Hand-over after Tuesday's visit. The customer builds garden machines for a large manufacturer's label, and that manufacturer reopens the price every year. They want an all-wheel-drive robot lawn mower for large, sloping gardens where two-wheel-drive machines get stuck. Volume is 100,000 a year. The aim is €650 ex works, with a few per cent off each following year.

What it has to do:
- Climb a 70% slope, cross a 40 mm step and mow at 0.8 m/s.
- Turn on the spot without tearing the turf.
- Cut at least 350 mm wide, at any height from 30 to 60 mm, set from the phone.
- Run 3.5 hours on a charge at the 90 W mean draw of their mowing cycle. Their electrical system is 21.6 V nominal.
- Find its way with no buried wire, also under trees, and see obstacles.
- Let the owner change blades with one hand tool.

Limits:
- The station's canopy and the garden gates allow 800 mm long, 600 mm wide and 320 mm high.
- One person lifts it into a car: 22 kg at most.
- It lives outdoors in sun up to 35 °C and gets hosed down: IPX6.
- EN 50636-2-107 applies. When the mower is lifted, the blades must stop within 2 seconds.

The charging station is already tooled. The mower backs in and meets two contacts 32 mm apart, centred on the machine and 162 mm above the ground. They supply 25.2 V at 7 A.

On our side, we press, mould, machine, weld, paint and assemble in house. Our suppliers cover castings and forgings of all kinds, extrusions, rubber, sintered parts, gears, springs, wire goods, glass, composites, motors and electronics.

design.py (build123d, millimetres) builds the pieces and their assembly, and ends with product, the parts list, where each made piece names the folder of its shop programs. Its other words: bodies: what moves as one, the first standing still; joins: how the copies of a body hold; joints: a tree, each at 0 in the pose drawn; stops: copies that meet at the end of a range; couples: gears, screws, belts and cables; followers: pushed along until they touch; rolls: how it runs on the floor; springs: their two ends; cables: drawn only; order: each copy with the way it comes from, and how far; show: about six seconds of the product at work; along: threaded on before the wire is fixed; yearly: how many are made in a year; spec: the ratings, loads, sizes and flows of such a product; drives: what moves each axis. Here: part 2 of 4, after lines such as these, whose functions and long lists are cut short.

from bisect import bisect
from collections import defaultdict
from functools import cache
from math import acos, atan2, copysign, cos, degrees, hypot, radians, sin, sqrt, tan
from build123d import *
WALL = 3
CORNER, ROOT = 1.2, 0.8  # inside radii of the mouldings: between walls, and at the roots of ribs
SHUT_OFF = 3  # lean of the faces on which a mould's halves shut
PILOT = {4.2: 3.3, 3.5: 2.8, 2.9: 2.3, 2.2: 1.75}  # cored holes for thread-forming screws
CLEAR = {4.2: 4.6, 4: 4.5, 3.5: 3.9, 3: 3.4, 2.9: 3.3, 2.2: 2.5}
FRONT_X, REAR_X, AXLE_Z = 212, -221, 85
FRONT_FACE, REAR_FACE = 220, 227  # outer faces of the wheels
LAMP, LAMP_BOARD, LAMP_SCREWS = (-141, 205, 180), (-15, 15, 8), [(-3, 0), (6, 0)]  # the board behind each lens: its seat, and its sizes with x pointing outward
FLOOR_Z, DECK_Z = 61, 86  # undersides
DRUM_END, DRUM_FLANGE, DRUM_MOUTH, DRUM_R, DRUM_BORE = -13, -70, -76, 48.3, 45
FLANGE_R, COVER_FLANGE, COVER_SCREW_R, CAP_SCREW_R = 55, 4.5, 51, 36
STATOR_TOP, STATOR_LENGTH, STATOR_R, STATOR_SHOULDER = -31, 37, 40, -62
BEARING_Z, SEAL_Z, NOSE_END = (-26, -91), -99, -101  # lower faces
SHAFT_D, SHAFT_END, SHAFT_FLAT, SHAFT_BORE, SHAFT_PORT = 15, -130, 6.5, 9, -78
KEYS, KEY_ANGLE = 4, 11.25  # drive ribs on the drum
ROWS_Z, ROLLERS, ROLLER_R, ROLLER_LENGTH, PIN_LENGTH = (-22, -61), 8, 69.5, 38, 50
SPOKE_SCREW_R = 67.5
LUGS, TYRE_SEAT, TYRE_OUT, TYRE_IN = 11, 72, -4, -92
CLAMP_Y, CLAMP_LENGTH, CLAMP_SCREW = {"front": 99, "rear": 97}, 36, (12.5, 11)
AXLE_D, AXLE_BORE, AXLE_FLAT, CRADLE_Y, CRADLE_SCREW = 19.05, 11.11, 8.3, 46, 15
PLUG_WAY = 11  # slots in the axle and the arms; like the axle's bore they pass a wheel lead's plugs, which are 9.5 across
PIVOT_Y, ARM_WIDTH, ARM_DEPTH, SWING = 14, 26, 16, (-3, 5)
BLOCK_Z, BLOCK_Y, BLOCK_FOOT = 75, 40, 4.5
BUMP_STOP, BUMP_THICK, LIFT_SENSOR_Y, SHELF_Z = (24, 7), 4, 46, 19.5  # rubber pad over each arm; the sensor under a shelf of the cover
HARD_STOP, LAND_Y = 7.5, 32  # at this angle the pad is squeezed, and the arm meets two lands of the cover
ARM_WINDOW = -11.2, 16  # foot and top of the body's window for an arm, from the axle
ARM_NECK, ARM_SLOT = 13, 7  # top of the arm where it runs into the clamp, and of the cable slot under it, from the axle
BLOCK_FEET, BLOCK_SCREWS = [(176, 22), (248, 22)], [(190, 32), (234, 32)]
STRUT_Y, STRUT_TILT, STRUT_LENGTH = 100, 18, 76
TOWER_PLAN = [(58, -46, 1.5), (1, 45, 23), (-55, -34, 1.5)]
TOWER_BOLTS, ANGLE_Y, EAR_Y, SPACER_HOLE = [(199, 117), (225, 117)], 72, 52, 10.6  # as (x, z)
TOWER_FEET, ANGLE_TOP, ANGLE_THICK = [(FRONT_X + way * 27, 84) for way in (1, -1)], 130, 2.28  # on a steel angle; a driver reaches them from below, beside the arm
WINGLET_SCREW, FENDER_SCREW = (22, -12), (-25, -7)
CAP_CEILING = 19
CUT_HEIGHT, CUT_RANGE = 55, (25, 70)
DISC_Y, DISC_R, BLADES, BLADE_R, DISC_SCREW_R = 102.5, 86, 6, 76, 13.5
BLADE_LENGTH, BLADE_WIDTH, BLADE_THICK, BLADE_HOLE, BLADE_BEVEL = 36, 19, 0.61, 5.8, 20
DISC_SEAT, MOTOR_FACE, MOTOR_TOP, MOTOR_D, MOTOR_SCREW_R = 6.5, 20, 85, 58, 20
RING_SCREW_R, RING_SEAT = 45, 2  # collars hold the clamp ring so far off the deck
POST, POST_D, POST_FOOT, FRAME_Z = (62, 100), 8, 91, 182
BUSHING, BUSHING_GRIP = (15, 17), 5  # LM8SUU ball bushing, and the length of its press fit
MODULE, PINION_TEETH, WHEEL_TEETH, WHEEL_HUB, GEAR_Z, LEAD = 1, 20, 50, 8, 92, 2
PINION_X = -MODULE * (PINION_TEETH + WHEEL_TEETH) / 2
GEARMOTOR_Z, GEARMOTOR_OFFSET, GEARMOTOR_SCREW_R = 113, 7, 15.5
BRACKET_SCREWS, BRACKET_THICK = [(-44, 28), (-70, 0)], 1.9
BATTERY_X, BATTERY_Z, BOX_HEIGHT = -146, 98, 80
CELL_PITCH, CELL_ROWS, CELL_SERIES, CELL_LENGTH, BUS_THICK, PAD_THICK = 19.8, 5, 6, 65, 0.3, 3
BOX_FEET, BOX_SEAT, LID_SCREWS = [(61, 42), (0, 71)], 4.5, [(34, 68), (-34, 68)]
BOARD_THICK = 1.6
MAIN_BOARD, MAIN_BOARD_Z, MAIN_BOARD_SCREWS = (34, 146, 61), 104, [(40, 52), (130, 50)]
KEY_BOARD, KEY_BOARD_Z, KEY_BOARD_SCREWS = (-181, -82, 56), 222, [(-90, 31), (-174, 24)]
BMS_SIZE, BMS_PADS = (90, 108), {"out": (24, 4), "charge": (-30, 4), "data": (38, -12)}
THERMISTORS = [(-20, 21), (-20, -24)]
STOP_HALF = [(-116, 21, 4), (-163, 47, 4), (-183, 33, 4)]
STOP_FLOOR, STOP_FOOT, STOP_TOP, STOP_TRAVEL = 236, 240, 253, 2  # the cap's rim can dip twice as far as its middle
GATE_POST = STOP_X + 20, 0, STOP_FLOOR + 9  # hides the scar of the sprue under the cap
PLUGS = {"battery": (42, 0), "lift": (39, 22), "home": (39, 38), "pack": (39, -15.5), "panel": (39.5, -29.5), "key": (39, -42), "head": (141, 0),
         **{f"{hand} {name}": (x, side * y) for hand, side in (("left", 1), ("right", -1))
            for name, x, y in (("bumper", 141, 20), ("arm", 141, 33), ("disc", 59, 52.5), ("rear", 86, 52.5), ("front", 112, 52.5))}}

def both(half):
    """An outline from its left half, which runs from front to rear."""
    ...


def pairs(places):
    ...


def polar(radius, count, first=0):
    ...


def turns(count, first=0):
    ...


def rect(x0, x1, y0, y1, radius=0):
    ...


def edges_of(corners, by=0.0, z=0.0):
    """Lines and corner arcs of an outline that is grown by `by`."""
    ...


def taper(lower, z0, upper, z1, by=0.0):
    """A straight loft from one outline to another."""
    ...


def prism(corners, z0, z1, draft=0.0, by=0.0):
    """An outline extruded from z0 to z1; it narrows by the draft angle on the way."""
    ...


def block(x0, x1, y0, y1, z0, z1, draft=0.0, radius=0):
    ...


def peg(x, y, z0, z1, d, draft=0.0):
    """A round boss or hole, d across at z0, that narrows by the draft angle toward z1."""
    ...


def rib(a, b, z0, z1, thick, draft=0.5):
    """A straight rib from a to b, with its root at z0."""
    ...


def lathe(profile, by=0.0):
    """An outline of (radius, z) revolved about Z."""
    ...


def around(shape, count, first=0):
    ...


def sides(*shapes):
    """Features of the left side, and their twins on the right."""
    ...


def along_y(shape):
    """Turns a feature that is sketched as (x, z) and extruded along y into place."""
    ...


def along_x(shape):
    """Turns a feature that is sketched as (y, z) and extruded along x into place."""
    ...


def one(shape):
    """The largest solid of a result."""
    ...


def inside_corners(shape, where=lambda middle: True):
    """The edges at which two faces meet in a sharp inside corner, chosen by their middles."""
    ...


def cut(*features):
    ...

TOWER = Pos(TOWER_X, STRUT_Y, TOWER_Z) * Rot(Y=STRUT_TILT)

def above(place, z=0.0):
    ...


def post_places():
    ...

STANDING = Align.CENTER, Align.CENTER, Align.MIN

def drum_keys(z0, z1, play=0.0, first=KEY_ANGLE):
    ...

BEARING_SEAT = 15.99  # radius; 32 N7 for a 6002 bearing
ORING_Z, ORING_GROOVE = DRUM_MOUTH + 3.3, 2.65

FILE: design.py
@cache
def make_hub_cover(raw=False):
    back, top, seat, r = DRUM_MOUTH - COVER_FLANGE, DRUM_MOUTH + 7, BEARING_Z[1], DRUM_BORE - 0.03
    groove = [(r, ORING_Z - ORING_GROOVE / 2), (r - 1.5, ORING_Z - ORING_GROOVE / 2), (r - 1.5, ORING_Z + ORING_GROOVE / 2), (r, ORING_Z + ORING_GROOVE / 2)]
    spigot = [(FLANGE_R, DRUM_MOUTH + 0.5), (r + 0.6, DRUM_MOUTH + 0.5), (r + 0.4, top)] if raw else [(FLANGE_R, DRUM_MOUTH), (r, DRUM_MOUTH), *groove, (r, top - 0.6), (r - 0.6, top)]
    nests = [(15.6, seat + 9), (15.2, seat + 0.5), (12.6, seat + 0.5), (12.2, SEAL_Z + 0.5), (9, SEAL_Z + 0.5)] if raw else [(16.4, seat + 9), (BEARING_SEAT, seat + 8.6), (BEARING_SEAT, seat), (13, seat), (13, SEAL_Z), (9, SEAL_Z)]
    with BuildPart() as cover:
        add(lathe([(16.7, NOSE_END), (17, seat - 2), (19, seat - 2), (42, back), (FLANGE_R - 0.2, back), *spigot, (41.3, top), (40.8, back + 3), (19.8, seat + 1.3), (19.3, seat + 9), *nests, (9, NOSE_END)]))
        web = rib((15, 0), (43.5, 0), back + 2, seat - 5, 2.8, 2) & lathe([(16.3, seat - 4), (43, back - 3), (43, back + 1), (19.5, seat - 0.5), (16.3, seat - 1)])
        add(around(one(web), 12, 15))
        if not raw:
            cut(*(peg(x, y, back, DRUM_MOUTH, CLEAR[3]) for x, y in polar(COVER_SCREW_R, 6, 30)))
    return cover.part


WAVE_WASHER = 0.8  # fitted height; it preloads the outer bearing
JOURNAL, STATOR_SEAT, SHOULDER_Z = 7.495, 9.03, BEARING_Z[0] - WAVE_WASHER  # radii: 15 g6, on which the still rings of the 6002 bearings slide; 0.06 tight in the stator
SHAFT_PROFILE = [(0, -17.5), (7, -17.5), (JOURNAL, -18), (JOURNAL, SHOULDER_Z), (8.6, SHOULDER_Z), (STATOR_SEAT, SHOULDER_Z - 0.8), (STATOR_SEAT, STATOR_SHOULDER), (10.5, STATOR_SHOULDER),
                 (10.5, -66), (9, -66), (9, BEARING_Z[1] + 9), (JOURNAL, BEARING_Z[1] + 9), (JOURNAL, SHAFT_END + 1.5), (7, SHAFT_END)]
SHAFT_BORE_END, FLAT_LENGTH, PORT_D, PORT_ANGLE = -70, 28, 7, 40


@cache
def make_hub_shaft():
    with BuildPart() as shaft:
        add(lathe([*SHAFT_PROFILE, (SHAFT_BORE / 2, SHAFT_END), (SHAFT_BORE / 2, SHAFT_BORE_END), (0, SHAFT_BORE_END + SHAFT_BORE / 2 / tan(radians(59)))]))
        cut(block(-8, 8, SHAFT_FLAT, 9, SHAFT_END, SHAFT_END + FLAT_LENGTH))
        cut(Pos(Z=SHAFT_PORT) * Rot(X=90 - PORT_ANGLE) * peg(0, 0, 0, 20, PORT_D))  # way for the cable
    return shaft.part


@cache
def make_hub_stator():
    top, foot, slots = STATOR_TOP, STATOR_TOP - STATOR_LENGTH, 18
    with BuildPart() as stator:
        add(lathe([(9, top), (STATOR_R, top), (STATOR_R, foot), (24, foot), (24, STATOR_SHOULDER), (9, STATOR_SHOULDER)]))
        cut(*around(block(STATOR_R - 3, STATOR_R + 1, -1, 1, foot, top), slots, 10), *(peg(x, y, foot, top, 10) for x, y in polar(17, 6)))
        add(around(along_x(block(-4, 4, foot - 4, top + 4, 25, 37.5, 0, 3)), slots))  # coils
    return stator.part


@cache
def make_magnet_ring():
    top, foot = STATOR_TOP, STATOR_TOP - STATOR_LENGTH
    with BuildPart() as ring:
        add(lathe([(STATOR_R + 0.6, top), (DRUM_BORE - 0.03, top), (DRUM_BORE - 0.03, foot), (STATOR_R + 0.6, foot)]))
        cut(*around(block(STATOR_R, STATOR_R + 2.8, -0.7, 0.7, foot, top), 20))
    return ring.part


# ---- Wheels
RING_GATE = 60.8  # radius of the groove under the trim ring, for its glue and the scar of its gate


@cache
def make_wheel_dish():
    with BuildPart() as dish:
        add(lathe([(26, DRUM_END), (52, DRUM_END), (59.5, -4), (64, -4), (64, -1, 0.5), (62.7, -1), (62.7, -2), (57.3, -2), (57.3, -0.8), (56.3, -0.8), (48.5, DRUM_END + 2.5, 2), (26, DRUM_END + 2.5)]))
        cut(lathe([(RING_GATE - 1.1, -2), (RING_GATE - 0.8, -2.6), (RING_GATE + 0.8, -2.6), (RING_GATE + 1.1, -2)]))
        cut(*(peg(x, y, DRUM_END, -8, CLEAR[3]) for x, y in polar(CAP_SCREW_R, 6)))
        cut(*around(block(48, 52.5, -7, 7, DRUM_END - 1, 0, -1, 1.5), 2, 90))  # drain slots
    return dish.part


@cache
def make_trim_ring():
    with BuildPart() as ring:
        add(lathe([(57.4, -2), (62.6, -2), (62.4, 0, 0.6), (57.6, 0, 0.6)]))
    return ring.part


CAP_SEAT = -7.5


@cache
def make_hub_cap():
    foot = DRUM_END + 2.5
    with BuildPart() as cap:
        add(lathe([(0, -0.5), (30, -0.5, 3), (43.5, -5.5, 1.5), (44, foot), (41.8, foot), (41.5, -7.2), (29.6, -2.8), (0, -2.8)]))
        add((Part([peg(x, y, foot, 0, 10.4, -1) for x, y in polar(CAP_SCREW_R, 6)]) & lathe([(0, -1.5), (30, -1.5), (43, -6.3), (43, foot), (0, foot)])).solids())
        cut(*(hole for x, y in polar(CAP_SCREW_R, 6) for hole in (peg(x, y, CAP_SEAT, 0, 6.4, -4), peg(x, y, foot, CAP_SEAT, CLEAR[3]))))
    return cap.part


SPOKE_SEAT = 3


def omni_carrier(row, height, key_angle, boss):
    """Half a row of spokes; two halves trap the roller pins on z = 0. Bore and keyways follow the drum's draft at that row, with 0.1 of play."""
    half, less = radians(180 / ROLLERS), (row - DRUM_FLANGE) * tan(radians(0.5))
    bore = DRUM_R + 0.1 - 0.6 * (row - DRUM_FLANGE) / (DRUM_END - DRUM_FLANGE)
    width = lambda r, gap=0.0: (r * sin(half) - ROLLER_LENGTH / 2 - 0.9 - gap) / cos(half)
    with BuildPart() as carrier:
        add(lathe([(bore, 0), (bore + 3.5, 0), (bore + 3.3, height), (bore + 0.2, height)]))
        wedge = prism(both([(84, width(84)), (57.5, width(57.5)), (DRUM_R + 2, 1.9)]), 0, 10, 0.7)
        spoke = one(wedge & lathe([(DRUM_R + 1, 0), (81.5, 0), (81.4, 6.8, 6), (DRUM_R + 1, 8.8)]))
        hollow = prism(both([(78.6, width(78.6, 1.9)), (58.8, width(58.8, 1.9))]), 0, 4.4, 2)
        pockets = hollow.cut(peg(SPOKE_SCREW_R, 0, 0, 5, boss, -2), block(SPOKE_SCREW_R, 85, -2.4, 2.4, 0, 5, -2)).solids()
        seat = Rot(Z=180 / ROLLERS) * along_y(peg(ROLLER_R, 0, -PIN_LENGTH / 2 - 0.2, 0, 4))
        add(around(one(spoke.cut(*pockets, *sides(seat))), ROLLERS))
        cut(*around(block(DRUM_R - 2, DRUM_R + 1.7 - less, less - 2.3, 2.3 - less, 0, height, -0.5), KEYS, key_angle))
    return carrier.part


@cache
def make_omni_outer(row=ROWS_Z[1]):
    with BuildPart() as carrier:
        add(omni_carrier(row, DRUM_END - ROWS_Z[0], KEY_ANGLE, 9.4))
        cut(*(hole for x, y in polar(SPOKE_SCREW_R, ROLLERS) for hole in (peg(x, y, 0, SPOKE_SEAT, CLEAR[2.9]), peg(x, y, SPOKE_SEAT, 10, 6.2, -2))))
    return carrier.part


@cache
def make_omni_inner(row=ROWS_Z[1]):
    with BuildPart() as carrier:
        add(omni_carrier(row, (ROWS_Z[0] - ROWS_Z[1]) / 2, -KEY_ANGLE, 6))
        cut(*(peg(x, y, 0, 10, PILOT[2.9]) for x, y in polar(SPOKE_SCREW_R, ROLLERS)))
    return carrier.part


def make_outboard_outer():
    return make_omni_outer(ROWS_Z[0])


def make_outboard_inner():
    return make_omni_inner(ROWS_Z[0])


@cache
def make_roller_core():  # six flats and a collar key the rubber
    end = ROLLER_LENGTH / 2 + 0.6
    with BuildPart() as core:
        add([prism(polar(5.3, 6), 0, way * end, 0.8) for way in (1, -1)])
        Cylinder(6, 2.4)
        cut(lathe([(0, -end), (2.26, -end), (2.08, 0), (2.26, end), (0, end)]))
    return core.part


@cache
def make_roller_tread():
    end, grooves, pitch = ROLLER_LENGTH / 2, 6, 5
    radius = lambda z: sqrt(AXLE_Z ** 2 - z * z) - ROLLER_R

    def barrel(less):
        with BuildPart() as body:
            with BuildSketch(Plane.XZ):
                with BuildLine():
                    side, corner, face = radius(end - 2) - less, radius(end) - less, radius(end) - less - 2
                    ThreePointArc((side, 2 - end), (radius(0) - less, 0), (side, end - 2))
                    shoulder = [(side, end - 2), (corner - 0.4, end - 0.55), (face, end), (0, end)]  # two chamfers for R2
                    Polyline(*shoulder, *((r, -z) for r, z in reversed(shoulder)))
                make_face()
            revolve(axis=Axis.Z)
        return body.part

    webs = Part(around(block(0, 20, -0.8, 0.8, -end, end), 4)) & barrel(0.5)
    places = [pitch * (k - (grooves - 1) / 2) for k in range(grooves)]
    with BuildPart() as tread:
        add(barrel(0))
        cut(*(lathe([(radius(z) - 2, z - 1), (20, z - 1), (20, z + 1), (radius(z) - 2, z + 1)]) for z in places))
        add([web - block(-9, 9, -9, 9, -30, 30) & block(-20, 20, -20, 20, -15, 15) for web in webs.solids()])
        cut(make_roller_core(), peg(0, 0, -end, end, 6))
    return tread.part


RIM_WEB, TYRE_WALL, TYRE_STRETCH = -41, 5, 1.6


def tyre_keys(play=0.0):
    return around(block(TYRE_SEAT - 2, TYRE_SEAT + 1.8 + play, -2 - play, 2 + play, TYRE_IN, TYRE_OUT - TYRE_WALL - 6, 0.5), LUGS, 90)


@cache
def make_rear_rim():
    top, r = TYRE_OUT - TYRE_WALL, DRUM_R
    with BuildPart() as rim:
        add(lathe([(r + 0.1, DRUM_FLANGE), (r + 3.2, DRUM_FLANGE), (r + 3.5, RIM_WEB - 1.5), (TYRE_SEAT - 3.3, RIM_WEB - 1.5), (TYRE_SEAT - 2.5, TYRE_IN), (TYRE_SEAT, TYRE_IN), (TYRE_SEAT - 0.75, top),
                   (TYRE_SEAT - 3, top), (TYRE_SEAT - 3.3, RIM_WEB + 1.5), (r + 3.1, RIM_WEB + 1.5), (r + 2.8, DRUM_END), (r - 0.4, DRUM_END)]))
        for z in (DRUM_END - 3, DRUM_FLANGE + 2):
            add(around(rib((r + 1.5, 0), (TYRE_SEAT - 1.8, 0), RIM_WEB, z, 2.4), 2 * KEYS, KEY_ANGLE))
        fillet(inside_corners(rim.part), CORNER)
        add(tyre_keys())
        cut(*drum_keys(DRUM_FLANGE, DRUM_END, 0.15))
    return rim.part


@cache
def make_rear_tyre():
    mid, top, crown_r = (TYRE_OUT + TYRE_IN) / 2, TYRE_OUT - TYRE_WALL, 80.8
    lug, tread = [(77, -10), (AXLE_Z - 0.04, -7), (AXLE_Z - 0.04, 31), (77, 39)], []
    sipes = [(77, 5), (crown_r - 0.9, 7), (crown_r - 0.3, 9), (crown_r - 0.4, 20), (77, 22.4)], [(77, 21.4), (crown_r - 0.45, 23.8), (crown_r - 0.6, 34), (76, 39)]
    for way, first in ((-1, 90), (1, 90 + 180 / LUGS)):
        bar = lambda corners, thick: along_y(prism([(r, mid + way * z) for r, z in corners], -thick / 2, thick / 2))
        tread += around(bar(lug, 5), LUGS, first) + [ridge for sipe in sipes for k in (-3, -2, -1, 1, 2, 3) for ridge in around(bar(sipe, 2.4), LUGS, first + 180 / LUGS + 3.4 * k)]
    with BuildPart() as tyre:
        add(lathe([(60.5, TYRE_OUT), (73, TYRE_OUT, 5), (78, TYRE_OUT - 11, 12), (78.8, mid + 15), (crown_r, mid + 3), (crown_r + 0.05, mid), (crown_r, mid - 3), (78.8, mid - 15), (78, TYRE_IN + 10, 12), (TYRE_SEAT + 3, TYRE_IN), (TYRE_SEAT - TYRE_STRETCH, TYRE_IN), (TYRE_SEAT - TYRE_STRETCH - 0.75, top), (60.5, top)]))
        add(tread)
        cut(*tyre_keys(0.05))
    return tyre.part

# ---- Axles and suspension
def clamp_screws(y=0.0, x=0.0):
    return [(x + a * CLAMP_SCREW[0], y + b * CLAMP_SCREW[1]) for a in (1, -1) for b in (1, -1)]


def clamp_body(gap, flange, r=11):
    """A half barrel with two flanges, above z = gap, along y."""
    half = CLAMP_LENGTH / 2
    barrel = along_y(peg(0, 0, -half, half, 2 * r)) & block(-r - 1, r + 1, -half + 0.01, half - 0.01, gap, r + 1, 1.5)
    return one(block(-17.5, 17.5, -half, half, gap, flange, 2, 4).fuse(barrel))


CAP_FLANGE, CLAMP_FLANGE = 5.5, 7


@cache
def make_clamp_cap():
    with BuildPart() as cap:
        add(clamp_body(0.5, CAP_FLANGE, 14))  # thick, because it spans from the screws to the shaft's flat
        cut(along_y(peg(0, 0, -20, 20, SHAFT_D + 0.1)) & block(-9, 9, -20, 20, 0, SHAFT_FLAT))
        cut(*(peg(x, y, CAP_FLANGE, 15, 7.6, -3) for x, y in clamp_screws()), *(peg(x, y, 0, CAP_FLANGE, CLEAR[4], -1) for x, y in clamp_screws()))
    return cap.part


@cache
def make_clamp_top(raw=False):
    with BuildPart() as top:
        add(clamp_body(0, CLAMP_FLANGE))
        cut(along_y(peg(0, 0, -20, 20, SHAFT_D)))
        cut(*(tapped(x, y, 0, CLAMP_FLANGE + 5, raw) for x, y in clamp_screws()))
    return top.part


def tapped(x, y, z0, z1, raw):
    """An M4 thread, or its cored lead."""
    return peg(x, y, z0, z1, 3.1, 1.5) if raw else peg(x, y, z0, z1, 4)


AXLE_HALF, AXLE_STEP = REAR_FACE + SHAFT_END - 0.5, CLAMP_Y["rear"] - CLAMP_LENGTH / 2 - 0.5
STRAP_SEAT, FORK_SEAT, FORK_FLAT, AXLE_SLOT = 10.2, 7, 8, (16, PLUG_WAY / 2)  # half sizes
FORK_Y = CRADLE_Y - 14  # middle of the flats that a strap's fork grips


@cache
def make_rear_axle():
    r, neck, (half_length, half_width) = AXLE_D / 2, SHAFT_D / 2, AXLE_SLOT
    half = [(r, AXLE_STEP - 1), (r - 1, AXLE_STEP), (neck, AXLE_STEP), (neck, AXLE_HALF - 0.5), (neck - 0.5, AXLE_HALF), (AXLE_BORE / 2, AXLE_HALF)]
    with BuildPart() as axle:
        add(Rot(Z=45) * lathe(both(half)))
        for way in (1, -1):  # flats for the clamps and the straps
            cut(block(-10, 10, -12, -SHAFT_FLAT, way * AXLE_STEP, way * 100), block(-10, 10, AXLE_FLAT, 12, way * CRADLE_Y - STRAP_SEAT, way * CRADLE_Y + STRAP_SEAT))
            cut(*around(block(FORK_FLAT, 12, -10, 10, way * FORK_Y - FORK_SEAT, way * FORK_Y + FORK_SEAT), 2))
        cut(along_x(prism(rect(-half_width, half_width, -half_length, half_length, half_width - 0.01), 0, -12)))  # way for the cables, at the back, where the tube's bending stress is least
    return axle.part


STRAP_HALF, STRAP_THICK, FORK_GAP, FORK_LEG = (23, 10), 3.42, FORK_FLAT + 0.1, 13  # the fork takes one wheel's torque from two flats, and the screws see it over 30 mm


def strap_outline(beyond):
    """The strap, and its two prongs as far as `beyond` past its edge."""
    (x, y), end = STRAP_HALF, -STRAP_HALF[1] - beyond
    return [(x, y, 3), (-x, y, 3), (-x, end), (-FORK_GAP, end), (-FORK_GAP, 2 - y, 2), (FORK_GAP, 2 - y, 2), (FORK_GAP, end), (x, end)]


def bent_strip(t, start, end, leg, half):
    """Sheet that lies on z = 0 from y = start to end, and is bent down at the start with a radius of one thickness."""
    with BuildPart() as strip:
        with BuildSketch(Plane.YZ):
            with BuildLine():
                FilletPolyline((end, 0), (start - t, 0), (start - t, -t - leg), radius=t)
                FilletPolyline((end, t), (start - 2 * t, t), (start - 2 * t, -t - leg), radius=2 * t)
                Line((end, 0), (end, t))
                Line((start - t, -t - leg), (start - 2 * t, -t - leg))
            make_face()
        extrude(amount=half, both=True)
    return strip.part


@cache
def make_axle_strap():
    t, (x, y) = STRAP_THICK, STRAP_HALF
    with BuildPart() as strap:
        add(bent_strip(t, -y, y, FORK_LEG, x + 1))
        add(prism(strap_outline(10), -20, 5), mode=Mode.INTERSECT)
        cut(*(peg(way * CRADLE_SCREW, 0, 0, t, CLEAR[4.2]) for way in (1, -1)))
    return strap.part


@cache
def make_axle_bush():
    r = AXLE_D / 2 - 0.3
    with BuildPart() as bush:
        add(lathe([(r, 63), (10.9, 63), (11.35, 64.5), (11.35, 74), (14, 74), (14, 77, 1), (r, 77)]))
    return bush.part


SEAT_PEG, ARM_GROMMET_Y = (-21.5, STRUT_Y), 79


@cache
def make_left_arm(raw=False):
    """Built about the front axle's line: x = 0 and z = 0 on it."""
    w, h, clamp_y = ARM_WIDTH / 2, ARM_DEPTH / 2, CLAMP_Y["front"]
    end = clamp_y - CLAMP_LENGTH / 2
    with BuildPart() as arm:
        beam = block(-w, w, 0, end - 0.5, 0, h, 1.5).fuse(block(-w, w, 0, end - 0.5, 0, -h, 1.5))
        add(beam & along_x(prism([(PIVOT_Y - h, -h, h - 0.01), (end, -h), (end, h), (PIVOT_Y - h, h, h - 0.01)], -w, w)))
        add(block(-w + 0.1, w - 0.1, end - 3, end + 4, 0, h - 0.1, 1.5))
        add(Pos(Y=clamp_y) * clamp_body(0, CLAMP_FLANGE))
        back = along_x(prism([(end - 10.5, h - 1), (end - 4, ARM_NECK, 2), (end + 8, ARM_NECK, 6), (end + 14, h - 1)], -w, w))
        edge = [(w, end - 12), (w, end + 2.5), (w - 4, end + 4.5), (w - 4, end + 15)]  # passes between the clamp's screws
        add(one(back & prism(edge + [(-x, y) for x, y in reversed(edge)], 0, ARM_NECK + 1, 1.5)))  # stiffens the neck, where the cap takes the lower half's place
        add(along_x(block(end - 1, end + 0.5, -1, 1, 0.1 - w, w - 0.1) - peg(end + 0.5, -1, -w, w, 2)))  # rounds the step under it
        add(block(-26.5, -5, STRUT_Y - 7.5, STRUT_Y + 6.5, 0, 11, 1.5, 4))  # ear under the spring
        cut(block(-w + 4.4, w - 4.4, PIVOT_Y + h + 1, end - 3.5, -h, h - 3, 2, 2), block(-PLUG_WAY / 2, PLUG_WAY / 2, end - 6, end + 5, -h, ARM_SLOT, 2))
        add(peg(0, LIFT_SENSOR_Y, h - 2, h - 5, 10, 5))  # seat of the lift sensor's magnet
        cut(peg(0, LIFT_SENSOR_Y, h - 3, h, 6.1, -3))
        cut(along_y(peg(0, 0, end + 3, 120, SHAFT_D)), block(-PLUG_WAY / 2, PLUG_WAY / 2, PIVOT_Y + h + 2, PIVOT_Y + h + 13, 0, h, -2, 3), peg(*SEAT_PEG, 0, 11, 4.6, -2),
            block(-17.2, -10.2, STRUT_Y - 4.8, STRUT_Y + 3.8, 0, 7.5, 3, 1.5))
        cut(along_x(peg(PIVOT_Y, 0, -w, w, 9.7, 0.8) if raw else peg(PIVOT_Y, 0, -w, w, 10)))
        cut(*(tapped(x, y, 0, CLAMP_FLANGE + 5, raw) for x, y in clamp_screws(clamp_y)))
    return arm.part


@cache
def make_right_arm(raw=False):
    return mirror(make_left_arm(raw), Plane.XZ)


@cache
def make_spring_seat():
    """Built on the strut's line, about the front axle."""
    foot = Pos(-FRONT_X, -STRUT_Y, -AXLE_Z) * TOWER * Pos(Z=CAP_CEILING - STRUT_LENGTH)
    with BuildPart() as seat:
        add(peg(foot.position.X, 0, 11, 25, 21.5, 1) - above(foot))
        add([foot * peg(0, 0, -1, 6, 15.4, 22), peg(SEAT_PEG[0], 0, 12, 7, 5.1, 2)])
    return seat.part


def swing_stop(angle, y=BLOCK_Y):
    """Height above the pivot at which the arm meets the block's edge, or the bump stop or the lands under the cover."""
    return (y - PIVOT_Y) * tan(radians(angle)) + copysign(ARM_DEPTH / 2, angle) / cos(radians(angle))


PIVOT_PIN, COVER_LUG = 40, 4.5


def block_channel(depth, by=0.0):
    w = ARM_WIDTH / 2 + 0.5 + by
    return block(-w, w, -BLOCK_Y - 3, BLOCK_Y + 3, 0, depth + copysign(by, depth), 1.5)


def block_half(depth):
    """The walls, pin seats and corner lugs that block and cover share, from their joint on z = 0."""
    w = ARM_WIDTH / 2 + 0.2
    with BuildPart() as half:
        add(block(-28, 28, -BLOCK_Y, BLOCK_Y, 0, copysign(COVER_LUG, depth), SHUT_OFF, 5))
        add(block(-w - 3.9, w + 3.9, -BLOCK_Y, BLOCK_Y, 0, depth + copysign(WALL, depth), SHUT_OFF))
        add([along_x(peg(y, 0, -28, 24, 15)) & block(-27.9, 24, -30, 30, 0, copysign(10, depth), 3) for y in (PIVOT_Y, -PIVOT_Y)])
        cut(block_channel(depth))
    return half.part


@cache
def make_suspension_block(raw=False):
    depth, foot = swing_stop(SWING[0]), BLOCK_Z - AXLE_Z
    with BuildPart() as base:
        add(block_half(depth))
        for x, y in pairs(BLOCK_FEET):
            way = copysign(1, x - FRONT_X)
            span = lambda near, far, half, radius=0: rect(*sorted((way * near, way * far)), y - half, y + half, radius)
            add([prism(span(26, abs(x - FRONT_X) + 6, 5.9, 2), foot + BLOCK_FOOT, foot, 2), taper(span(23.5, 28.2, 6.4), 0, span(24, 28.6, 6), foot)])
            cut(peg(x - FRONT_X, y, foot, foot + 5, CLEAR[4.2], -1.5))
        add([peg(x - FRONT_X, y, -1, -8, 9, 2) for x, y in pairs(BLOCK_SCREWS)])
        cut(*(along_x(peg(y, 0, -30, PIVOT_PIN / 2 + 0.2, 8)) for y in (PIVOT_Y, -PIVOT_Y)))
        cut(*(tapped(x - FRONT_X, y, 0, -8, raw) for x, y in pairs(BLOCK_SCREWS)))
    return base.part


EAR_TOP = TOWER_BOLTS[0][1] - AXLE_Z + 6
EAR = [(BLOCK_Y - 6, 0), (BLOCK_Y + 0.05, 0), (BLOCK_Y + 0.4, SHELF_Z), (EAR_Y + 0.05, SHELF_Z), (EAR_Y - 0.15, EAR_TOP), (EAR_Y - 6, EAR_TOP), (EAR_Y - 6.4, SHELF_Z + 4.5), (BLOCK_Y - 5.5, SHELF_Z + 4.5)]
EAR_ENDS = [(side * x, z) for side in (1, -1) for x, z in [(19, 0), (18, SHELF_Z), (17.6, EAR_TOP)][::side]]  # as (x, z)
COVER_DEPTH = swing_stop(SWING[1]) + BUMP_THICK


@cache
def make_block_cover(raw=False):
    depth = COVER_DEPTH
    with BuildPart() as cover:
        add(block_half(depth))
        add(sides(one(along_x(prism(EAR, -20, 20)) & along_y(prism(EAR_ENDS, 0, 60)))))
        cut(block_channel(depth))
        add(sides(*(block(*sorted((way * 8.5, way * 15)), LAND_Y - 6, LAND_Y, depth + 1, swing_stop(HARD_STOP, LAND_Y), 2) for way in (1, -1))))
        cut(*(along_x(peg(y, 0, -PIVOT_PIN / 2 - 0.2, PIVOT_PIN / 2 + 0.2, 8)) for y in (PIVOT_Y, -PIVOT_Y)))
        cut(*(peg(x - FRONT_X, y, 0, COVER_LUG, CLEAR[4], -1.5) for x, y in pairs(BLOCK_SCREWS)), block(-8, 8, -32, 32, depth - 1, depth + 5, -2, 4))
        if not raw:
            cut(*sides(*(along_y(peg(x - FRONT_X, z - AXLE_Z, EAR_Y - 8, EAR_Y + 1, 4)) for x, z in TOWER_BOLTS)))
    return cover.part


BUMP_OUTLINE = rect(-BUMP_STOP[0] / 2, BUMP_STOP[0] / 2, -BUMP_STOP[1] / 2, BUMP_STOP[1] / 2, 1.5)


@cache
def make_bump_stop():
    with BuildPart() as pad:
        add(prism(BUMP_OUTLINE, 0, BUMP_THICK))
    return pad.part


@cache
def make_arm_boot():
    """Thick where it is bonded to the body, thin where it gives to the arm's swing."""
    collar, beam = rect(-17.4, 17.4, ARM_WINDOW[0] - 2.4, ARM_WINDOW[1] + 2.4, 5.4), rect(-ARM_WIDTH / 2, ARM_WIDTH / 2, -ARM_DEPTH / 2, ARM_NECK, 1.1)
    folds = [(collar, 64.5, 0, 2.2), (collar, 69.2, 0, 2.2), (collar, 71, 1, 2.2), (collar, 72.8, -1.5, 2.2), (collar, 74.6, 0, 1.8), (beam, 77.6, -0.5, 1.3), (beam, 80, -0.5, 1.3)]
    sleeve = lambda outer: Solid.make_loft([Wire(edges_of(outline, swell + outer * wall, y + outer * 0.7 * wall * (74 < y < 78))) for outline, y, swell, wall in folds], ruled=True)
    with BuildPart() as boot:
        add(sleeve(1) - sleeve(0))
    return boot.part


CUP_TOP, CAP_THREAD, CAP_END, CAP_RELIEF = 14, 26, 3, 5


FOOT_THREAD, FOOT_DRILL = 9, 11
ANGLE_AT = FRONT_X, ANGLE_Y + 2 * ANGLE_THICK, ANGLE_TOP - ANGLE_THICK  # under the flange, where the bend starts
ANGLE_HALF, ANGLE_FLANGE, ANGLE_LEG = 33, 13.5, 15


def angle_outline(beyond):
    """The flange, notched for the spring, and the leg as far as `beyond` past the bend's start."""
    return [(ANGLE_HALF, ANGLE_FLANGE, 3), (21, ANGLE_FLANGE, 2), (16, 8, 3), (-16, 8, 3), (-21, ANGLE_FLANGE, 2), (-ANGLE_HALF, ANGLE_FLANGE, 3), (-ANGLE_HALF, -beyond), (ANGLE_HALF, -beyond)]


@cache
def make_tower_angle():
    x0, y0, z0 = ANGLE_AT
    with BuildPart() as angle:
        add(bent_strip(ANGLE_THICK, 0, ANGLE_FLANGE + 1, ANGLE_LEG, ANGLE_HALF + 1) & prism(angle_outline(10), -25, 5))
        cut(*(peg(x - x0, y - y0, 0, ANGLE_THICK, CLEAR[4]) for x, y in TOWER_FEET), *(along_y(peg(x - x0, z - z0, -10, 0, CLEAR[4])) for x, z in TOWER_BOLTS))
    return angle.part


def tower_notch():
    """Clears the flank of the nose."""
    return prism([(70, -60), (60, -42), (-57, -29), (-70, -40)], -3.5, -10, -25)


@cache
def make_left_tower(raw=False):
    """Built on top of its plate, about the strut."""
    upright = TOWER.inverse()
    feet = [(upright * Pos(x, y, ANGLE_TOP + FOOT_THREAD / 2)).position for x, y in TOWER_FEET]
    with BuildPart() as tower:
        add(prism(TOWER_PLAN, 0, -9, -1.5))
        cut(prism(TOWER_PLAN, -9, -4, 3, -2.8), prism(TOWER_PLAN, 0, -1.2, 20, -3.2))
        cut(tower_notch())
        add([rib((0, 0), (0.9 * x, 0.9 * y), -2, -0.1, 2.5, 5) for x, y, _ in TOWER_PLAN[::2]])
        add([peg(0, 0, -2, CUP_TOP, 35, 1.5), peg(0, 0, -2, -16, 34, 1.5)])
        add([one(block(x - 6.2, x + 6.2, y - 4.6, y + 4.6, -2, z - 8, 0.6, 4) & above(upright, ANGLE_TOP)) for x, y, z in feet])
        add([peg(x, y, -2, -9, 6.5, 2) for x, y in (WINGLET_SCREW, FENDER_SCREW)] + [peg(x, y, -2, 0, 7, 3) for x, y in (WINGLET_SCREW, FENDER_SCREW)])
        cut(peg(0, 0, 2, -16, 24.6, -2), peg(0, 0, 2, CUP_TOP, 24, -1) if raw else peg(0, 0, 2, CUP_TOP, CAP_THREAD))
        if not raw:
            cut(*(peg(x, y, 0, -9, 3) for x, y in (WINGLET_SCREW, FENDER_SCREW)))
            cut(*(upright * peg(x, y, ANGLE_TOP - 1, ANGLE_TOP + depth, d) for x, y in TOWER_FEET for depth, d in ((FOOT_THREAD, 4), (FOOT_DRILL, 3.3))))
    return tower.part


@cache
def make_right_tower(raw=False):
    return mirror(make_left_tower(raw), Plane.XZ)


@cache
def make_tower_cap(raw=False):
    top, r, neck = CAP_CEILING + 3.5, CAP_THREAD / 2, CUP_TOP - CAP_RELIEF
    spigot = [(r + 0.6, CUP_TOP), (r + 0.4, CAP_END)] if raw else [(r - 1, CUP_TOP), (r - 1, neck), (r, neck), (r, CAP_END + 0.8), (r - 0.8, CAP_END)]  # M26 x 1.5
    with BuildPart() as cap:
        add(lathe([(0, top), (12.5, top, 1), (15, CUP_TOP + 2, 1), (15.1, CUP_TOP), *spigot, (10.6, CAP_END), (10.2, CAP_CEILING), (0, CAP_CEILING)]))
        cut(block(-17, 17, -1.2, 1.2, top, top - 1.6, 5))  # slot for a coin
    return cap.part


TOWER_EDGE = Plane(TOWER_PLAN[0][:2], x_dir=Vector(TOWER_PLAN[1][:2]) - Vector(TOWER_PLAN[0][:2])).location  # x along the tower's front edge, y into the tower
WINGLET_TAB = rect(WINGLET_SCREW[0] - 4, 36, WINGLET_SCREW[1] - 4.5, WINGLET_SCREW[1] + 4.5, 3)


@cache
def make_left_winglet():
    edge = TOWER_EDGE
    with BuildPart() as winglet:
        web = [(5, 0), (5, 2), (-3.1, 2, 2.5), (-3.5, -10.4, 1), (-4.5, -10.4), (-4.5, -13), (-1.5, -13), (-1, 0, 1)]
        add(edge * along_x(prism(web, 5, 76)) & edge * block(5, 76, -9, 9, -13, 2, SHUT_OFF))
        add(prism(WINGLET_TAB, 0, 2) - edge * block(0, 90, -20, -1, -1, 3))
        wing = [(58, -41), (82, -44, 3), (93, -37, 4), (78, 10, 8), (25, 22, 2), (20, 18)]
        plate = prism(wing, -13, -10.4) - prism(wing, -11.2, -10, by=-3)
        add(one(plate - edge * block(-20, 120, -2.2, 60, -15, 0)))
        cut(peg(*WINGLET_SCREW, 0, 2, CLEAR[3]))
    return winglet.part


@cache
def make_right_winglet():
    return mirror(make_left_winglet(), Plane.XZ)


FENDER_STEP, FENDER_TIP = -58, -30  # behind the step the fender drops below the tower's plate, as far as its tip
FENDER_PLAN = [(10, 19), (10, 57, 6), (-62, 60, 60), (-90, 54.4, 3), (-79, 41, 20), (FENDER_STEP, 33), (FENDER_STEP, 19)]


def fender_form(wall):
    """What lies on the wheel's side of the fender's arch, grown by `wall`; the arch is round about the axle."""
    axle = TOWER.inverse() * Pos(FRONT_X, STRUT_Y, AXLE_Z)
    return Pos(axle.position) * Rot(X=-90) * lathe([(20, 19.5), (100, 29, 22), (116, 66), (20, 66)], wall)


@cache
def make_left_fender():
    web = [(10, 19.5), (10, 40), (FENDER_STEP, 40), (-52, -22, 3), (-24, -13, 3), (-19, -8), (-19, 8), (-8, 19)]
    with BuildPart() as fender:
        arch = (fender_form(2) - fender_form(0)) & prism(FENDER_PLAN, 0, 55, 0.7).fuse(prism(FENDER_PLAN, 0, FENDER_TIP, 0.7))
        add(one(arch - block(FENDER_STEP, 30, 0, 70, 0, -60, -1)))
        add(one(prism(web, 0, 2) - fender_form(1)))
        cut(peg(*FENDER_SCREW, 0, 2, CLEAR[3]))
    return fender.part


@cache
def make_right_fender():
    return mirror(make_left_fender(), Plane.XZ)


# ---- Cutting discs and their lift
BLADE_PLAY = 1  # from the blades' underside to the disc


@cache
def make_cutting_disc():
    under, top, scallops = BLADE_PLAY, BLADE_PLAY + 2.5, polar(DISC_R - 5, BLADES, 90)
    with BuildPart() as disc:
        add(peg(0, 0, under, top, 2 * DISC_R))
        add(peg(0, 0, under, -4, 2 * DISC_R - 0.2, 20))
        cut(*(Pos(x, y) * lathe([(0, under), (33, under, CORNER), (35.9, -4), (0, -4)]) for x, y in scallops))
        cut(one(peg(0, 0, top, -1.5, 2 * DISC_R - 5, 20).cut(*(peg(x, y, top, -1.5, 69, -28) for x, y in scallops))))
        add(peg(0, 0, -2, DISC_SEAT, 59, 45))
        cut(peg(0, 0, -4, DISC_SEAT - 2.5, 56, 45), peg(0, 0, 0, DISC_SEAT, 12.1), *(peg(x, y, 0, DISC_SEAT, CLEAR[4]) for x, y in polar(DISC_SCREW_R, 3, 90)))
        add([peg(x, y, top - 1, 11, 10, 2) for x, y in polar(BLADE_R, BLADES, 90)])
        fillet(inside_corners(disc.part, lambda p: abs(p.Z - under) > 1), CORNER)
        cut(*(hole for x, y in polar(BLADE_R, BLADES, 90) for hole in (peg(x, y, under, under + 6, 5), peg(x, y, under, 9, 4.3))))
    return disc.part


BLADE = rect(-BLADE_LENGTH / 3, 2 * BLADE_LENGTH / 3, -BLADE_WIDTH / 2, BLADE_WIDTH / 2, 0.6)
BLADE_HOLES = [(0, 0), (BLADE_LENGTH / 3, 0)]


@cache
def make_blade():
    run = BLADE_THICK / tan(radians(BLADE_BEVEL))
    with BuildPart() as blade:
        add(prism(BLADE, 0, BLADE_THICK))
        cut(*(peg(x, y, 0, BLADE_THICK, BLADE_HOLE) for x, y in BLADE_HOLES))
        cut(*sides(along_x(prism([(BLADE_WIDTH / 2, 0), (BLADE_WIDTH / 2, BLADE_THICK), (BLADE_WIDTH / 2 - run, BLADE_THICK)], -20, 30))))
    return blade.part


BLADE_SCREW = [(0, -2.8), (3.2, -2.8), (4.3, -1.4), (4.3, 0), (2.75, 0), (2.75, BLADE_PLAY), (1.45, BLADE_PLAY), (1.45, BLADE_PLAY + 1.5), (2, BLADE_PLAY + 1.5), (2, 7.1), (1.6, 7.5), (0, 7.5)]
BLADE_KEY = 2.5, -1  # across the flats and floor of its socket


@cache
def make_blade_screw():
    with BuildPart() as screw:
        add(lathe(BLADE_SCREW))
        cut(hexagon(BLADE_KEY[0], BLADE_SCREW[0][1], BLADE_KEY[1]))
    return screw.part


def hexagon(across, z0, z1):
    return prism(polar(across / sqrt(3), 6), z0, z1)


HUB_PROFILE = [(4, DISC_SEAT - 2.3), (5.7, DISC_SEAT - 2.3), (6, DISC_SEAT - 2), (6, DISC_SEAT), (18, DISC_SEAT), (18, 12.5), (8.5, 12.5), (8.5, 19), (8, 19.5), (4, 19.5)]
HUB_PIN, HUB_PIN_LENGTH, HUB_PIN_Z = 3, 16, 15.5  # a spring pin through hub and shaft drives the disc, carries it and sets its height


@cache
def make_disc_hub():
    with BuildPart() as hub:
        add(lathe(HUB_PROFILE))
        cut(*(peg(x, y, DISC_SEAT, 12.5, 4) for x, y in polar(DISC_SCREW_R, 3, 90)), along_y(peg(0, HUB_PIN_Z, 9, -9, HUB_PIN)))
    return hub.part


MOTOR_LEAD = 22  # where the cable leaves the cutting motor's top


@cache
def make_cutting_motor():
    r, bead = MOTOR_D / 2, DECK_Z + WALL + DIAPHRAGM_BEAD - CUT_HEIGHT
    with BuildPart() as motor:
        add(lathe([(4.05, MOTOR_FACE), (r, MOTOR_FACE, 3), (r, MOTOR_TOP), (9, MOTOR_TOP), (9, MOTOR_TOP + 4), (0, MOTOR_TOP + 4), (0, MOTOR_TOP - 3), (4.05, MOTOR_TOP - 3)]))
        add(peg(0, MOTOR_LEAD, MOTOR_TOP, MOTOR_TOP + 5, 9))
        cut(lathe(rect(r - 0.5, r + 1, bead - 0.2, bead + 5.6)))  # groove for the diaphragm's bead
        cut(*(peg(x, y, MOTOR_TOP, MOTOR_TOP - 8, 4) for x, y in polar(MOTOR_SCREW_R, 4, 45)))
    return motor.part


@cache
def make_cutting_shaft():
    with BuildPart() as shaft:
        add(peg(0, 0, DISC_SEAT - 2.3, MOTOR_TOP - 3.1, 7.99))
        cut(along_y(peg(0, HUB_PIN_Z, 5, -5, HUB_PIN)))
    return shaft.part


DIAPHRAGM_FLANGE, DIAPHRAGM_BEAD, RING_THICK, RING_RADII = RING_SEAT + 0.5, 1, 1.52, (39.5, 51)


@cache
def make_diaphragm():  # rolls as the motor rises and sinks
    r, top = MOTOR_D / 2 - 0.1, 20.8
    with BuildPart() as skin:
        add(lathe([(36.5, 0), (50, 0), (50, DIAPHRAGM_FLANGE), (38, DIAPHRAGM_FLANGE), (37.4, top, 3.6), (r + 0.8, top, 3.6), (r + 0.5, DIAPHRAGM_BEAD + 6), (r - 0.75, DIAPHRAGM_BEAD + 5), (r - 0.75, DIAPHRAGM_BEAD), (r + 2, DIAPHRAGM_BEAD), (r + 2.1, top - 1.2, 1.9), (36.2, top - 1.2, 1.9)]))
        cut(*(peg(x, y, 0, DIAPHRAGM_FLANGE, 5.8) for x, y in polar(RING_SCREW_R, 6, 30)))
    return skin.part


@cache
def make_clamp_ring():
    with BuildPart() as ring:
        Cylinder(RING_RADII[1], RING_THICK, align=STANDING)
        Hole(RING_RADII[0])
        with PolarLocations(RING_SCREW_R, 6, 30):
            Hole(CLEAR[2.9] / 2)
    return ring.part


def double_d(d, across, z0, z1, draft=0.0):
    return one(peg(0, 0, z0, z1, d, draft) & block(-d, d, -across / 2, across / 2, z0, z1, draft))


HOME_SENSOR = (0, 42)
GUIDE_ENDS = POST_FOOT - CUT_RANGE[0], FRAME_Z - CUT_RANGE[1]  # of the carrier's bosses
WAIST_RIB, WAIST_HALF = 18, 76  # the waist carries both motors and the springs on the nut; its high ribs keep the discs level
KEEL, KEEL_DEPTH = rect(-15.5, 15.5, -63.5, 63.5, 5), 8.5  # a rib round its underside, between the diaphragms


@cache
def make_lift_carrier():
    foot, top = MOTOR_TOP, MOTOR_TOP + WALL
    quarter = [(17, 57, 20), (POST[0] + 15, 85, 12), (POST[0] + 15, 115, 12), (26, 140, 25)]
    plan = both(quarter + [(-x, y, r) for x, y, r in reversed(quarter)])
    ridge = top + WAIST_RIB
    outline = [(145, foot - 1), (145, top + 10), (WAIST_HALF + 12, top + 10), (WAIST_HALF - 2, ridge)]  # as (y, z)
    profile = along_x(prism(outline + [(-y, z) for y, z in reversed(outline)], -90, 90))
    with BuildPart() as carrier:
        add(one((prism(plan, foot, ridge + 1, 1) - prism(plan, top, ridge + 1, -1, -2.6)) & profile))
        add([rib((x, -WAIST_HALF), (x, WAIST_HALF), top - 1, ridge, 2.2) for x in (10.5, -10.5)])
        add(prism(KEEL, foot + 1, foot - KEEL_DEPTH, 0.5) - prism(KEEL, foot + 1, foot - KEEL_DEPTH, -0.5, -WALL))
        add([peg(0, y, top - 1, top + 9.6, 60, 1) - peg(0, y, top - 1, top + 9.6, 55, -1) for y in (DISC_Y, -DISC_Y)])
        add([rib((x * 0.46, y), (x * 0.78, y), top - 1, top + 9, 2.2) for x, y in post_places()])
        add([peg(0, 0, top - 1, top + 9, 17, 1), peg(*HOME_SENSOR, top - 1, top + 16, 9.6, 1), *(peg(x, y, foot + 1, GUIDE_ENDS[0], 19.8, 0.5) for x, y in post_places())])
        fillet(inside_corners(carrier.part, lambda p: p.Z < top + 0.1 and hypot(p.X, p.Y) > 9), CORNER)
        add([peg(x, y, top - 1, GUIDE_ENDS[1], 18.6, 0.5) for x, y in post_places()])
        fillet(inside_corners(carrier.part).filter_by(lambda edge: edge.is_closed), ROOT)
        for x, y in post_places():
            cut(peg(x, y, *GUIDE_ENDS, 12.3, -1))  # the right posts only carry springs, and leave room for shrinkage and swelling
            for end, way in zip(GUIDE_ENDS, (1, -1)):  # a drafted lead, and on the left a short straight seat that grips the bushing
                floor = end + way * BUSHING[1]
                cut(peg(x, y, floor - way * BUSHING_GRIP * (y > 0), end, BUSHING[0] + 0.04, -1), peg(x, y, floor, end, BUSHING[0] - 0.08))
        cut(double_d(12.8, 10.7, top + 10, foot, -0.6), peg(*HOME_SENSOR, top + 13, top + 16, 6), peg(*HOME_SENSOR, top + 13, top, 4.6, 1))
        cut(*sides(peg(0, DISC_Y, foot, top, 18.2), peg(0, DISC_Y + MOTOR_LEAD, foot, top + CORNER, 9.6), *(peg(x, DISC_Y + y, foot, top, CLEAR[4]) for x, y in polar(MOTOR_SCREW_R, 4, 45))))
    return carrier.part


POST_THREAD = 10


@cache
def make_lift_post():
    r, length = POST_D / 2, FRAME_Z - DECK_Z - WALL
    with BuildPart() as post:
        add(lathe([(0, POST_THREAD + 3), (1.65, POST_THREAD + 2), (1.65, POST_THREAD), (2, POST_THREAD), (2, 0), (r - 0.4, 0), (r, 0.4), (r, length - 0.4), (r - 0.4, length),
                   (2, length), (2, length - POST_THREAD), (1.65, length - POST_THREAD), (1.65, length - POST_THREAD - 2), (0, length - POST_THREAD - 3)]))
    return post.part


ANTENNA_X = -34


@cache
def make_lift_frame():
    x, y = POST
    quarter = [(22, 30, 10), (x + 11.5, y - 14, 8), (x + 11.5, y + 11.5, 11)]
    plan = both(quarter + [(-x - 11.5, y + 11.5, 11), (-x - 11.5, y - 14, 8), (-x + 4, 50, 20)])
    window = [(12, 53, 4), (44, y - 11, 4), (-44, y - 11, 4), (-38, 53, 4)]
    with BuildPart() as frame:
        add(prism(plan, 0, WALL + 5, 1) - prism(plan, WALL, WALL + 5, -1, -2.4))
        add(sides(prism(window, WALL - 1, WALL + 4.8, 1, 2.4)))
        add([peg(0, 0, WALL - 1, WALL + 5, 12, 1), *sides(rib((0, 0), (20, 28), WALL - 1, WALL + 4.6, 2), rib((0, 0), (-8, 52), WALL - 1, WALL + 4.6, 2), rib((0, y - 10), (0, y + 8), WALL - 1, WALL + 4.6, 2))])
        cut(*sides(prism(window, 0, WALL + 6, -1)), peg(0, 0, 0, WALL + 5, 6.2), *(peg(a, b, 0, WALL, CLEAR[4]) for a, b in post_places()))
    return frame.part


@cache
def make_lead_screw():  # Tr8 x 2
    with BuildPart() as screw:
        add(lathe([(0, GEAR_Z - 6), (3, GEAR_Z - 6), (3, GEAR_Z + WHEEL_HUB), (4, GEAR_Z + WHEEL_HUB), (4, FRAME_Z - 0.2), (3, FRAME_Z - 0.2), (3, FRAME_Z + 7), (0, FRAME_Z + 7)]))
        cut(block(-3, 3, 2.5, 4, GEAR_Z - 6, GEAR_Z + WHEEL_HUB))
    return screw.part


@cache
def make_lead_nut():
    with BuildPart() as nut:
        add([peg(0, 0, MOTOR_TOP - 4, MOTOR_TOP, 20), double_d(12, 10, MOTOR_TOP, MOTOR_TOP + 26)])
        Cylinder(4.03, 400, mode=Mode.SUBTRACT)
    return nut.part


def spur(teeth, z0, z1):
    """Involute teeth of 20 degrees, with a tooth on +x and backlash for moulded gears."""
    pitch = MODULE * teeth / 2
    base, root = pitch * cos(radians(20)), pitch - 1.25 * MODULE
    involute = lambda r: degrees(tan(acos(base / r)) - acos(base / r)) if r > base else 0
    half = lambda r: 90 / teeth - degrees(0.05 / pitch) + involute(pitch) - involute(r)
    at = lambda r, a: Vector(r * cos(radians(a)), r * sin(radians(a)), z0)
    radii, edges = (root, pitch, pitch + MODULE), []
    for a in turns(teeth):
        up, down = [at(r, a - half(r)) for r in radii], [at(r, a + half(r)) for r in radii[::-1]]
        edges += [Edge.make_three_point_arc(*up), Edge.make_line(up[-1], down[0]), Edge.make_three_point_arc(*down), Edge.make_line(down[-1], at(root, a + 360 / teeth - half(root)))]
    return Solid.extrude(Face(Wire(edges)), (0, 0, z1 - z0))


def d_bore(z0, z1):
    """A press fit on a 6 mm shaft, 5.5 over its flat."""
    return one(peg(0, 0, z0, z1, 5.92) - block(-3, 3, 2.47, 4, z0, z1))


@cache
def make_lift_wheel():
    with BuildPart() as wheel:
        add(spur(WHEEL_TEETH, 1.5, 7.5))
        cut(lathe([(5.5, 4.2), (21, 4.2), (21.2, 7.5), (5.3, 7.5)]))
        add(peg(0, 0, 0, WHEEL_HUB, 10))
        cut(d_bore(0, WHEEL_HUB), *(peg(x, y, 0, WHEEL_HUB, 3) for x, y in polar(8.75, 3, 30)))  # three pins of the press reach the bearing's outer ring through the web
    return wheel.part


@cache
def make_lift_pinion():
    with BuildPart() as pinion:
        add(Rot(Z=180 / PINION_TEETH) * spur(PINION_TEETH, 0.5, 8))
        cut(d_bore(0, 8), lathe([(5.2, 2.8), (6.6, 2.8), (6.75, 8), (5.05, 8)]))
    return pinion.part


BRACKET = both([(-22, 14, 4), (-38, 35, 6), (-51, 35, 6), (-77, 6, 5)])


def gearmotor_screws():
    return [(PINION_X - GEARMOTOR_OFFSET + x, y) for x, y in polar(GEARMOTOR_SCREW_R, 3, 60)]


def bracket_holes():
    return [(PINION_X, 0, 12.3), *((x, y, CLEAR[3]) for x, y in gearmotor_screws()), *((x, y, CLEAR[3.5]) for x, y in pairs(BRACKET_SCREWS))]


@cache
def make_gearmotor_bracket():
    with BuildPart() as plate:
        add(prism(BRACKET, 0, BRACKET_THICK))
        cut(*(peg(x, y, 0, BRACKET_THICK, d) for x, y, d in bracket_holes()))
    return plate.part

@cache
def make_gearmotor():  # 37 mm gear motor; its shaft points down from z = 0
    x = -GEARMOTOR_OFFSET
    with BuildPart() as motor:
        add([peg(x, 0, 0, 22, 37), peg(x, 0, 22, 53, 34.5), peg(x, 0, 53, 55.5, 10), peg(x, 0, 55.5, 57, 32.5), peg(x, 0, 57, 65, 14), peg(0, 0, 0, -6, 12), block(x - 14, x - 8, -7.5, 7.5, 57, 62.5)])
        cut(peg(0, 0, -6, 6, 6.06), *(peg(a - PINION_X, b, 0, 3.5, 3) for a, b in gearmotor_screws()))
    return motor.part


@cache
def make_gearmotor_shaft():
    with BuildPart() as shaft:
        add(peg(0, 0, -21, 5.9, 6))
        cut(block(-3, 3, 2.5, 4, -21, -9))
    return shaft.part


# ---- Battery
PACK = CELL_ROWS * CELL_PITCH / 2 + 1, CELL_SERIES * CELL_PITCH / 2 + 1  # half sizes
CELL_Z = 2.5 + PAD_THICK + BUS_THICK
BMS_Z = CELL_Z + CELL_LENGTH + BUS_THICK + PAD_THICK
BOX = rect(-PACK[0], PACK[0], -PACK[1], PACK[1], 10)


def grid(rows, columns):
    return [(CELL_PITCH * (i - (rows - 1) / 2), CELL_PITCH * (k - (columns - 1) / 2)) for k in range(columns) for i in range(rows)]


BOX_FOOT = [(-2, -6), (16.5, -6, 3), (16.5, 6, 3), (-2, 6)]
BOX_PAD = 6, 6 + BOX_HEIGHT * tan(radians(SHUT_OFF))  # half widths of the pad over each foot, below and above


def box_feet():
    """Where the feet leave the walls; x points outward."""
    return [Pos(PACK[0], y) if x else Pos(0, copysign(PACK[1], y)) * Rot(Z=copysign(90, y)) for x, y in pairs(BOX_FEET)]


def box_notches(by=0.0):
    """For the leads."""
    return around(prism(rect(PACK[0] - 2, PACK[0] + 8, -14, 14), BOX_HEIGHT - 5 - by, BOX_HEIGHT + 1, -5, by), 2)


def lid_notches():
    return around(block(PACK[0] - 2, PACK[0] + 8, -14, 14, BOX_HEIGHT - 1, BOX_HEIGHT + 4, 5), 2)


@cache
def make_battery_box():
    with BuildPart() as box:
        add(prism(BOX, 0, BOX_HEIGHT, -0.6, 2.5))
        fillet(box.edges().group_by(Axis.Z)[0], CORNER + 2.3)
        pad = taper(rect(-2, 4.2, -BOX_PAD[0], BOX_PAD[0]), 0, rect(-2, 3.45, -BOX_PAD[1], BOX_PAD[1]), BOX_HEIGHT)
        add([place * part for place in box_feet() for part in (prism(BOX_FOOT, 0, WALL), pad)])
        add([peg(x, y, 1, BOX_SEAT, 9, 2) for x, y in pairs(BOX_FEET)])
        add([peg(x, y, BOX_HEIGHT, BOX_HEIGHT - 12, 7.4, 1) for x, y in pairs(LID_SCREWS)])
        add([rib((x, y * 0.97), (x, y * 0.9), BOX_HEIGHT, BOX_HEIGHT - 12, 3, 1) for x, y in pairs(LID_SCREWS)])
        room = prism(BOX, 2.5, BOX_HEIGHT, -0.6, 0.2)
        cut(room.fillet(CORNER, room.edges().group_by(Axis.Z)[0]), *box_notches())
        cut(*(peg(x, y, 0, BOX_SEAT, CLEAR[4.2]) for x, y in pairs(BOX_FEET)), *(peg(x, y, BOX_HEIGHT, BOX_HEIGHT - 12, PILOT[3.5]) for x, y in pairs(LID_SCREWS)))
    return box.part


BMS_POSTS = [(way * (BMS_SIZE[0] / 2 - 15), BMS_SIZE[1] / 2 - 5) for way in (1, -1)]


@cache
def make_battery_lid():
    foot, top = BOX_HEIGHT, BOX_HEIGHT + 9
    with BuildPart() as lid:
        add(prism(BOX, foot, top, 2, 3.3))
        fillet(lid.edges().group_by(Axis.Z)[-1], CORNER + 2.3)
        add([rib((x, y * 1.06), (x, y * 0.9), foot, foot + 2.5, 9, 0) for x, y in pairs(LID_SCREWS)])
        cut(prism(BOX, foot, top - 2.3, 2, 1), *lid_notches())
        add([peg(x, y, top - 1, BMS_Z + BOARD_THICK, 4.2, 1) for x, y in pairs(BMS_POSTS)])  # press the pack down
        fillet(inside_corners(lid.part, lambda p: p.Z > foot + 5), CORNER)
        cut(*(peg(x, y, foot, foot + 3, CLEAR[3.5]) for x, y in pairs(LID_SCREWS)))
    return lid.part


@cache
def make_cell_holder():
    """For 18650 cells; z = 0 is the cells' middle, where the legs of two holders meet."""
    foot, top = CELL_LENGTH / 2 - 9, CELL_LENGTH / 2 - 0.1
    gaps = grid(CELL_ROWS - 1, CELL_SERIES - 1)
    legs = [gaps[k] for k in (0, CELL_ROWS - 2, 1 - CELL_ROWS, -1)]
    with BuildPart() as holder:
        add([peg(x, y, top, foot, CELL_PITCH + 1.9, 0.8) for x, y in grid(CELL_ROWS, CELL_SERIES)])
        add([leg for x, y in legs for leg in (peg(x, y, top, 0, 9, 0.7), peg(x, y, top, foot, 13))])
        cut(*(peg(x, y, top, foot, 18.5, -0.8) for x, y in grid(CELL_ROWS, CELL_SERIES)), *(peg(x, y, top, 2, 5.8, 1) for x, y in legs))
    return holder.part


def bus_outline(columns):
    x, y = (CELL_ROWS - 1) * CELL_PITCH / 2 + 5, (columns - 1) * CELL_PITCH / 2 + 5
    return rect(-x, x, -y, y, 2)


def bus_holes(columns):
    return [(x, y, 8 if columns > 1 else 3) for x, y in grid(CELL_ROWS - 1, 1)]


def bus(columns):
    with BuildPart() as plate:
        add(prism(bus_outline(columns), 0, BUS_THICK))
        cut(*(peg(x, y, 0, BUS_THICK, d) for x, y, d in bus_holes(columns)))
    return plate.part


@cache
def make_link_bus():
    return bus(2)


@cache
def make_end_bus():
    return bus(1)


PAD = rect(-BMS_SIZE[0] / 2, BMS_SIZE[0] / 2, -BMS_SIZE[1] / 2, BMS_SIZE[1] / 2, 5)
PAD_FREE, PAD_HOLES = 4, [(x, y, 12) for x, y in THERMISTORS]  # squeezed by a quarter; the thermistors feel the cells through the holes


@cache
def make_cell_pad():
    with BuildPart() as pad:
        add(prism(PAD, 0, PAD_FREE))
        cut(*(peg(x, y, 0, PAD_FREE, d) for x, y, d in PAD_HOLES))
    return pad.part


# ---- Boards
BOARD_CORNER = 3


def board(x0, x1, y, holes, d=3.2):
    with BuildPart() as card:
        add(block(x0, x1, -y, y, 0, BOARD_THICK, 0, BOARD_CORNER))
        cut(*(peg(a, b, 0, BOARD_THICK, d) for a, b in pairs(holes)))
    return card.part


@cache
def make_main_board():
    x, y = PLUGS["left disc"]
    with BuildPart() as card:
        add(board(*MAIN_BOARD, MAIN_BOARD_SCREWS))
        cut(*(peg(a, b, 0, BOARD_THICK, 3) for a, b in pairs((x + way * 10.87, y - 3.175) for way in (1, -1))))  # for the pegs of the discs' Mega-Fit sockets
    return card.part


@cache
def make_lamp_board():
    return board(*LAMP_BOARD, LAMP_SCREWS)


@cache
def make_key_board():
    return board(*KEY_BOARD, KEY_BOARD_SCREWS)


@cache
def make_battery_board():
    return board(-BMS_SIZE[0] / 2, BMS_SIZE[0] / 2, BMS_SIZE[1] / 2, [BMS_PADS["out"], BMS_PADS["charge"]], 3.6)


# ---- Controls
SWITCH_CASE, SWITCH_HEIGHT, PLUNGER = (12.8, 5.8), 6.5, 2.2  # it trips after 0.8 of its stroke; the stem presses it in by 1.8, and by 1.1 or more from any point of the cap's rim
SWITCH_TOP = KEY_BOARD_Z + BOARD_THICK + SWITCH_HEIGHT + PLUNGER
FROST_SENSOR = 2.4, GATE_POST[2] - WALL - 1 - KEY_BOARD_Z - BOARD_THICK  # diameter and height; it reaches from the key board into the hollow post under the cap


def stop_form(wall=0.0):
    plan, ceiling = both(STOP_HALF), both([(x, y, r + 1.6 * wall) for x, y, r in STOP_HALF])
    sections = (plan, 0, STOP_FOOT), (plan, -0.3, STOP_TOP - 4.5 - 0.4 * wall), (ceiling, -5.5 + 0.6 * wall, STOP_TOP - wall)
    return Solid.make_loft([Wire(edges_of(outline, by - wall, z)) for outline, by, z in sections], ruled=True)


@cache
def make_stop_cap():
    with BuildPart() as cap:
        add(stop_form() - stop_form(2.5))
        fillet(inside_corners(cap.part, lambda p: p.Z > STOP_TOP - 6), ROOT)
    return cap.part
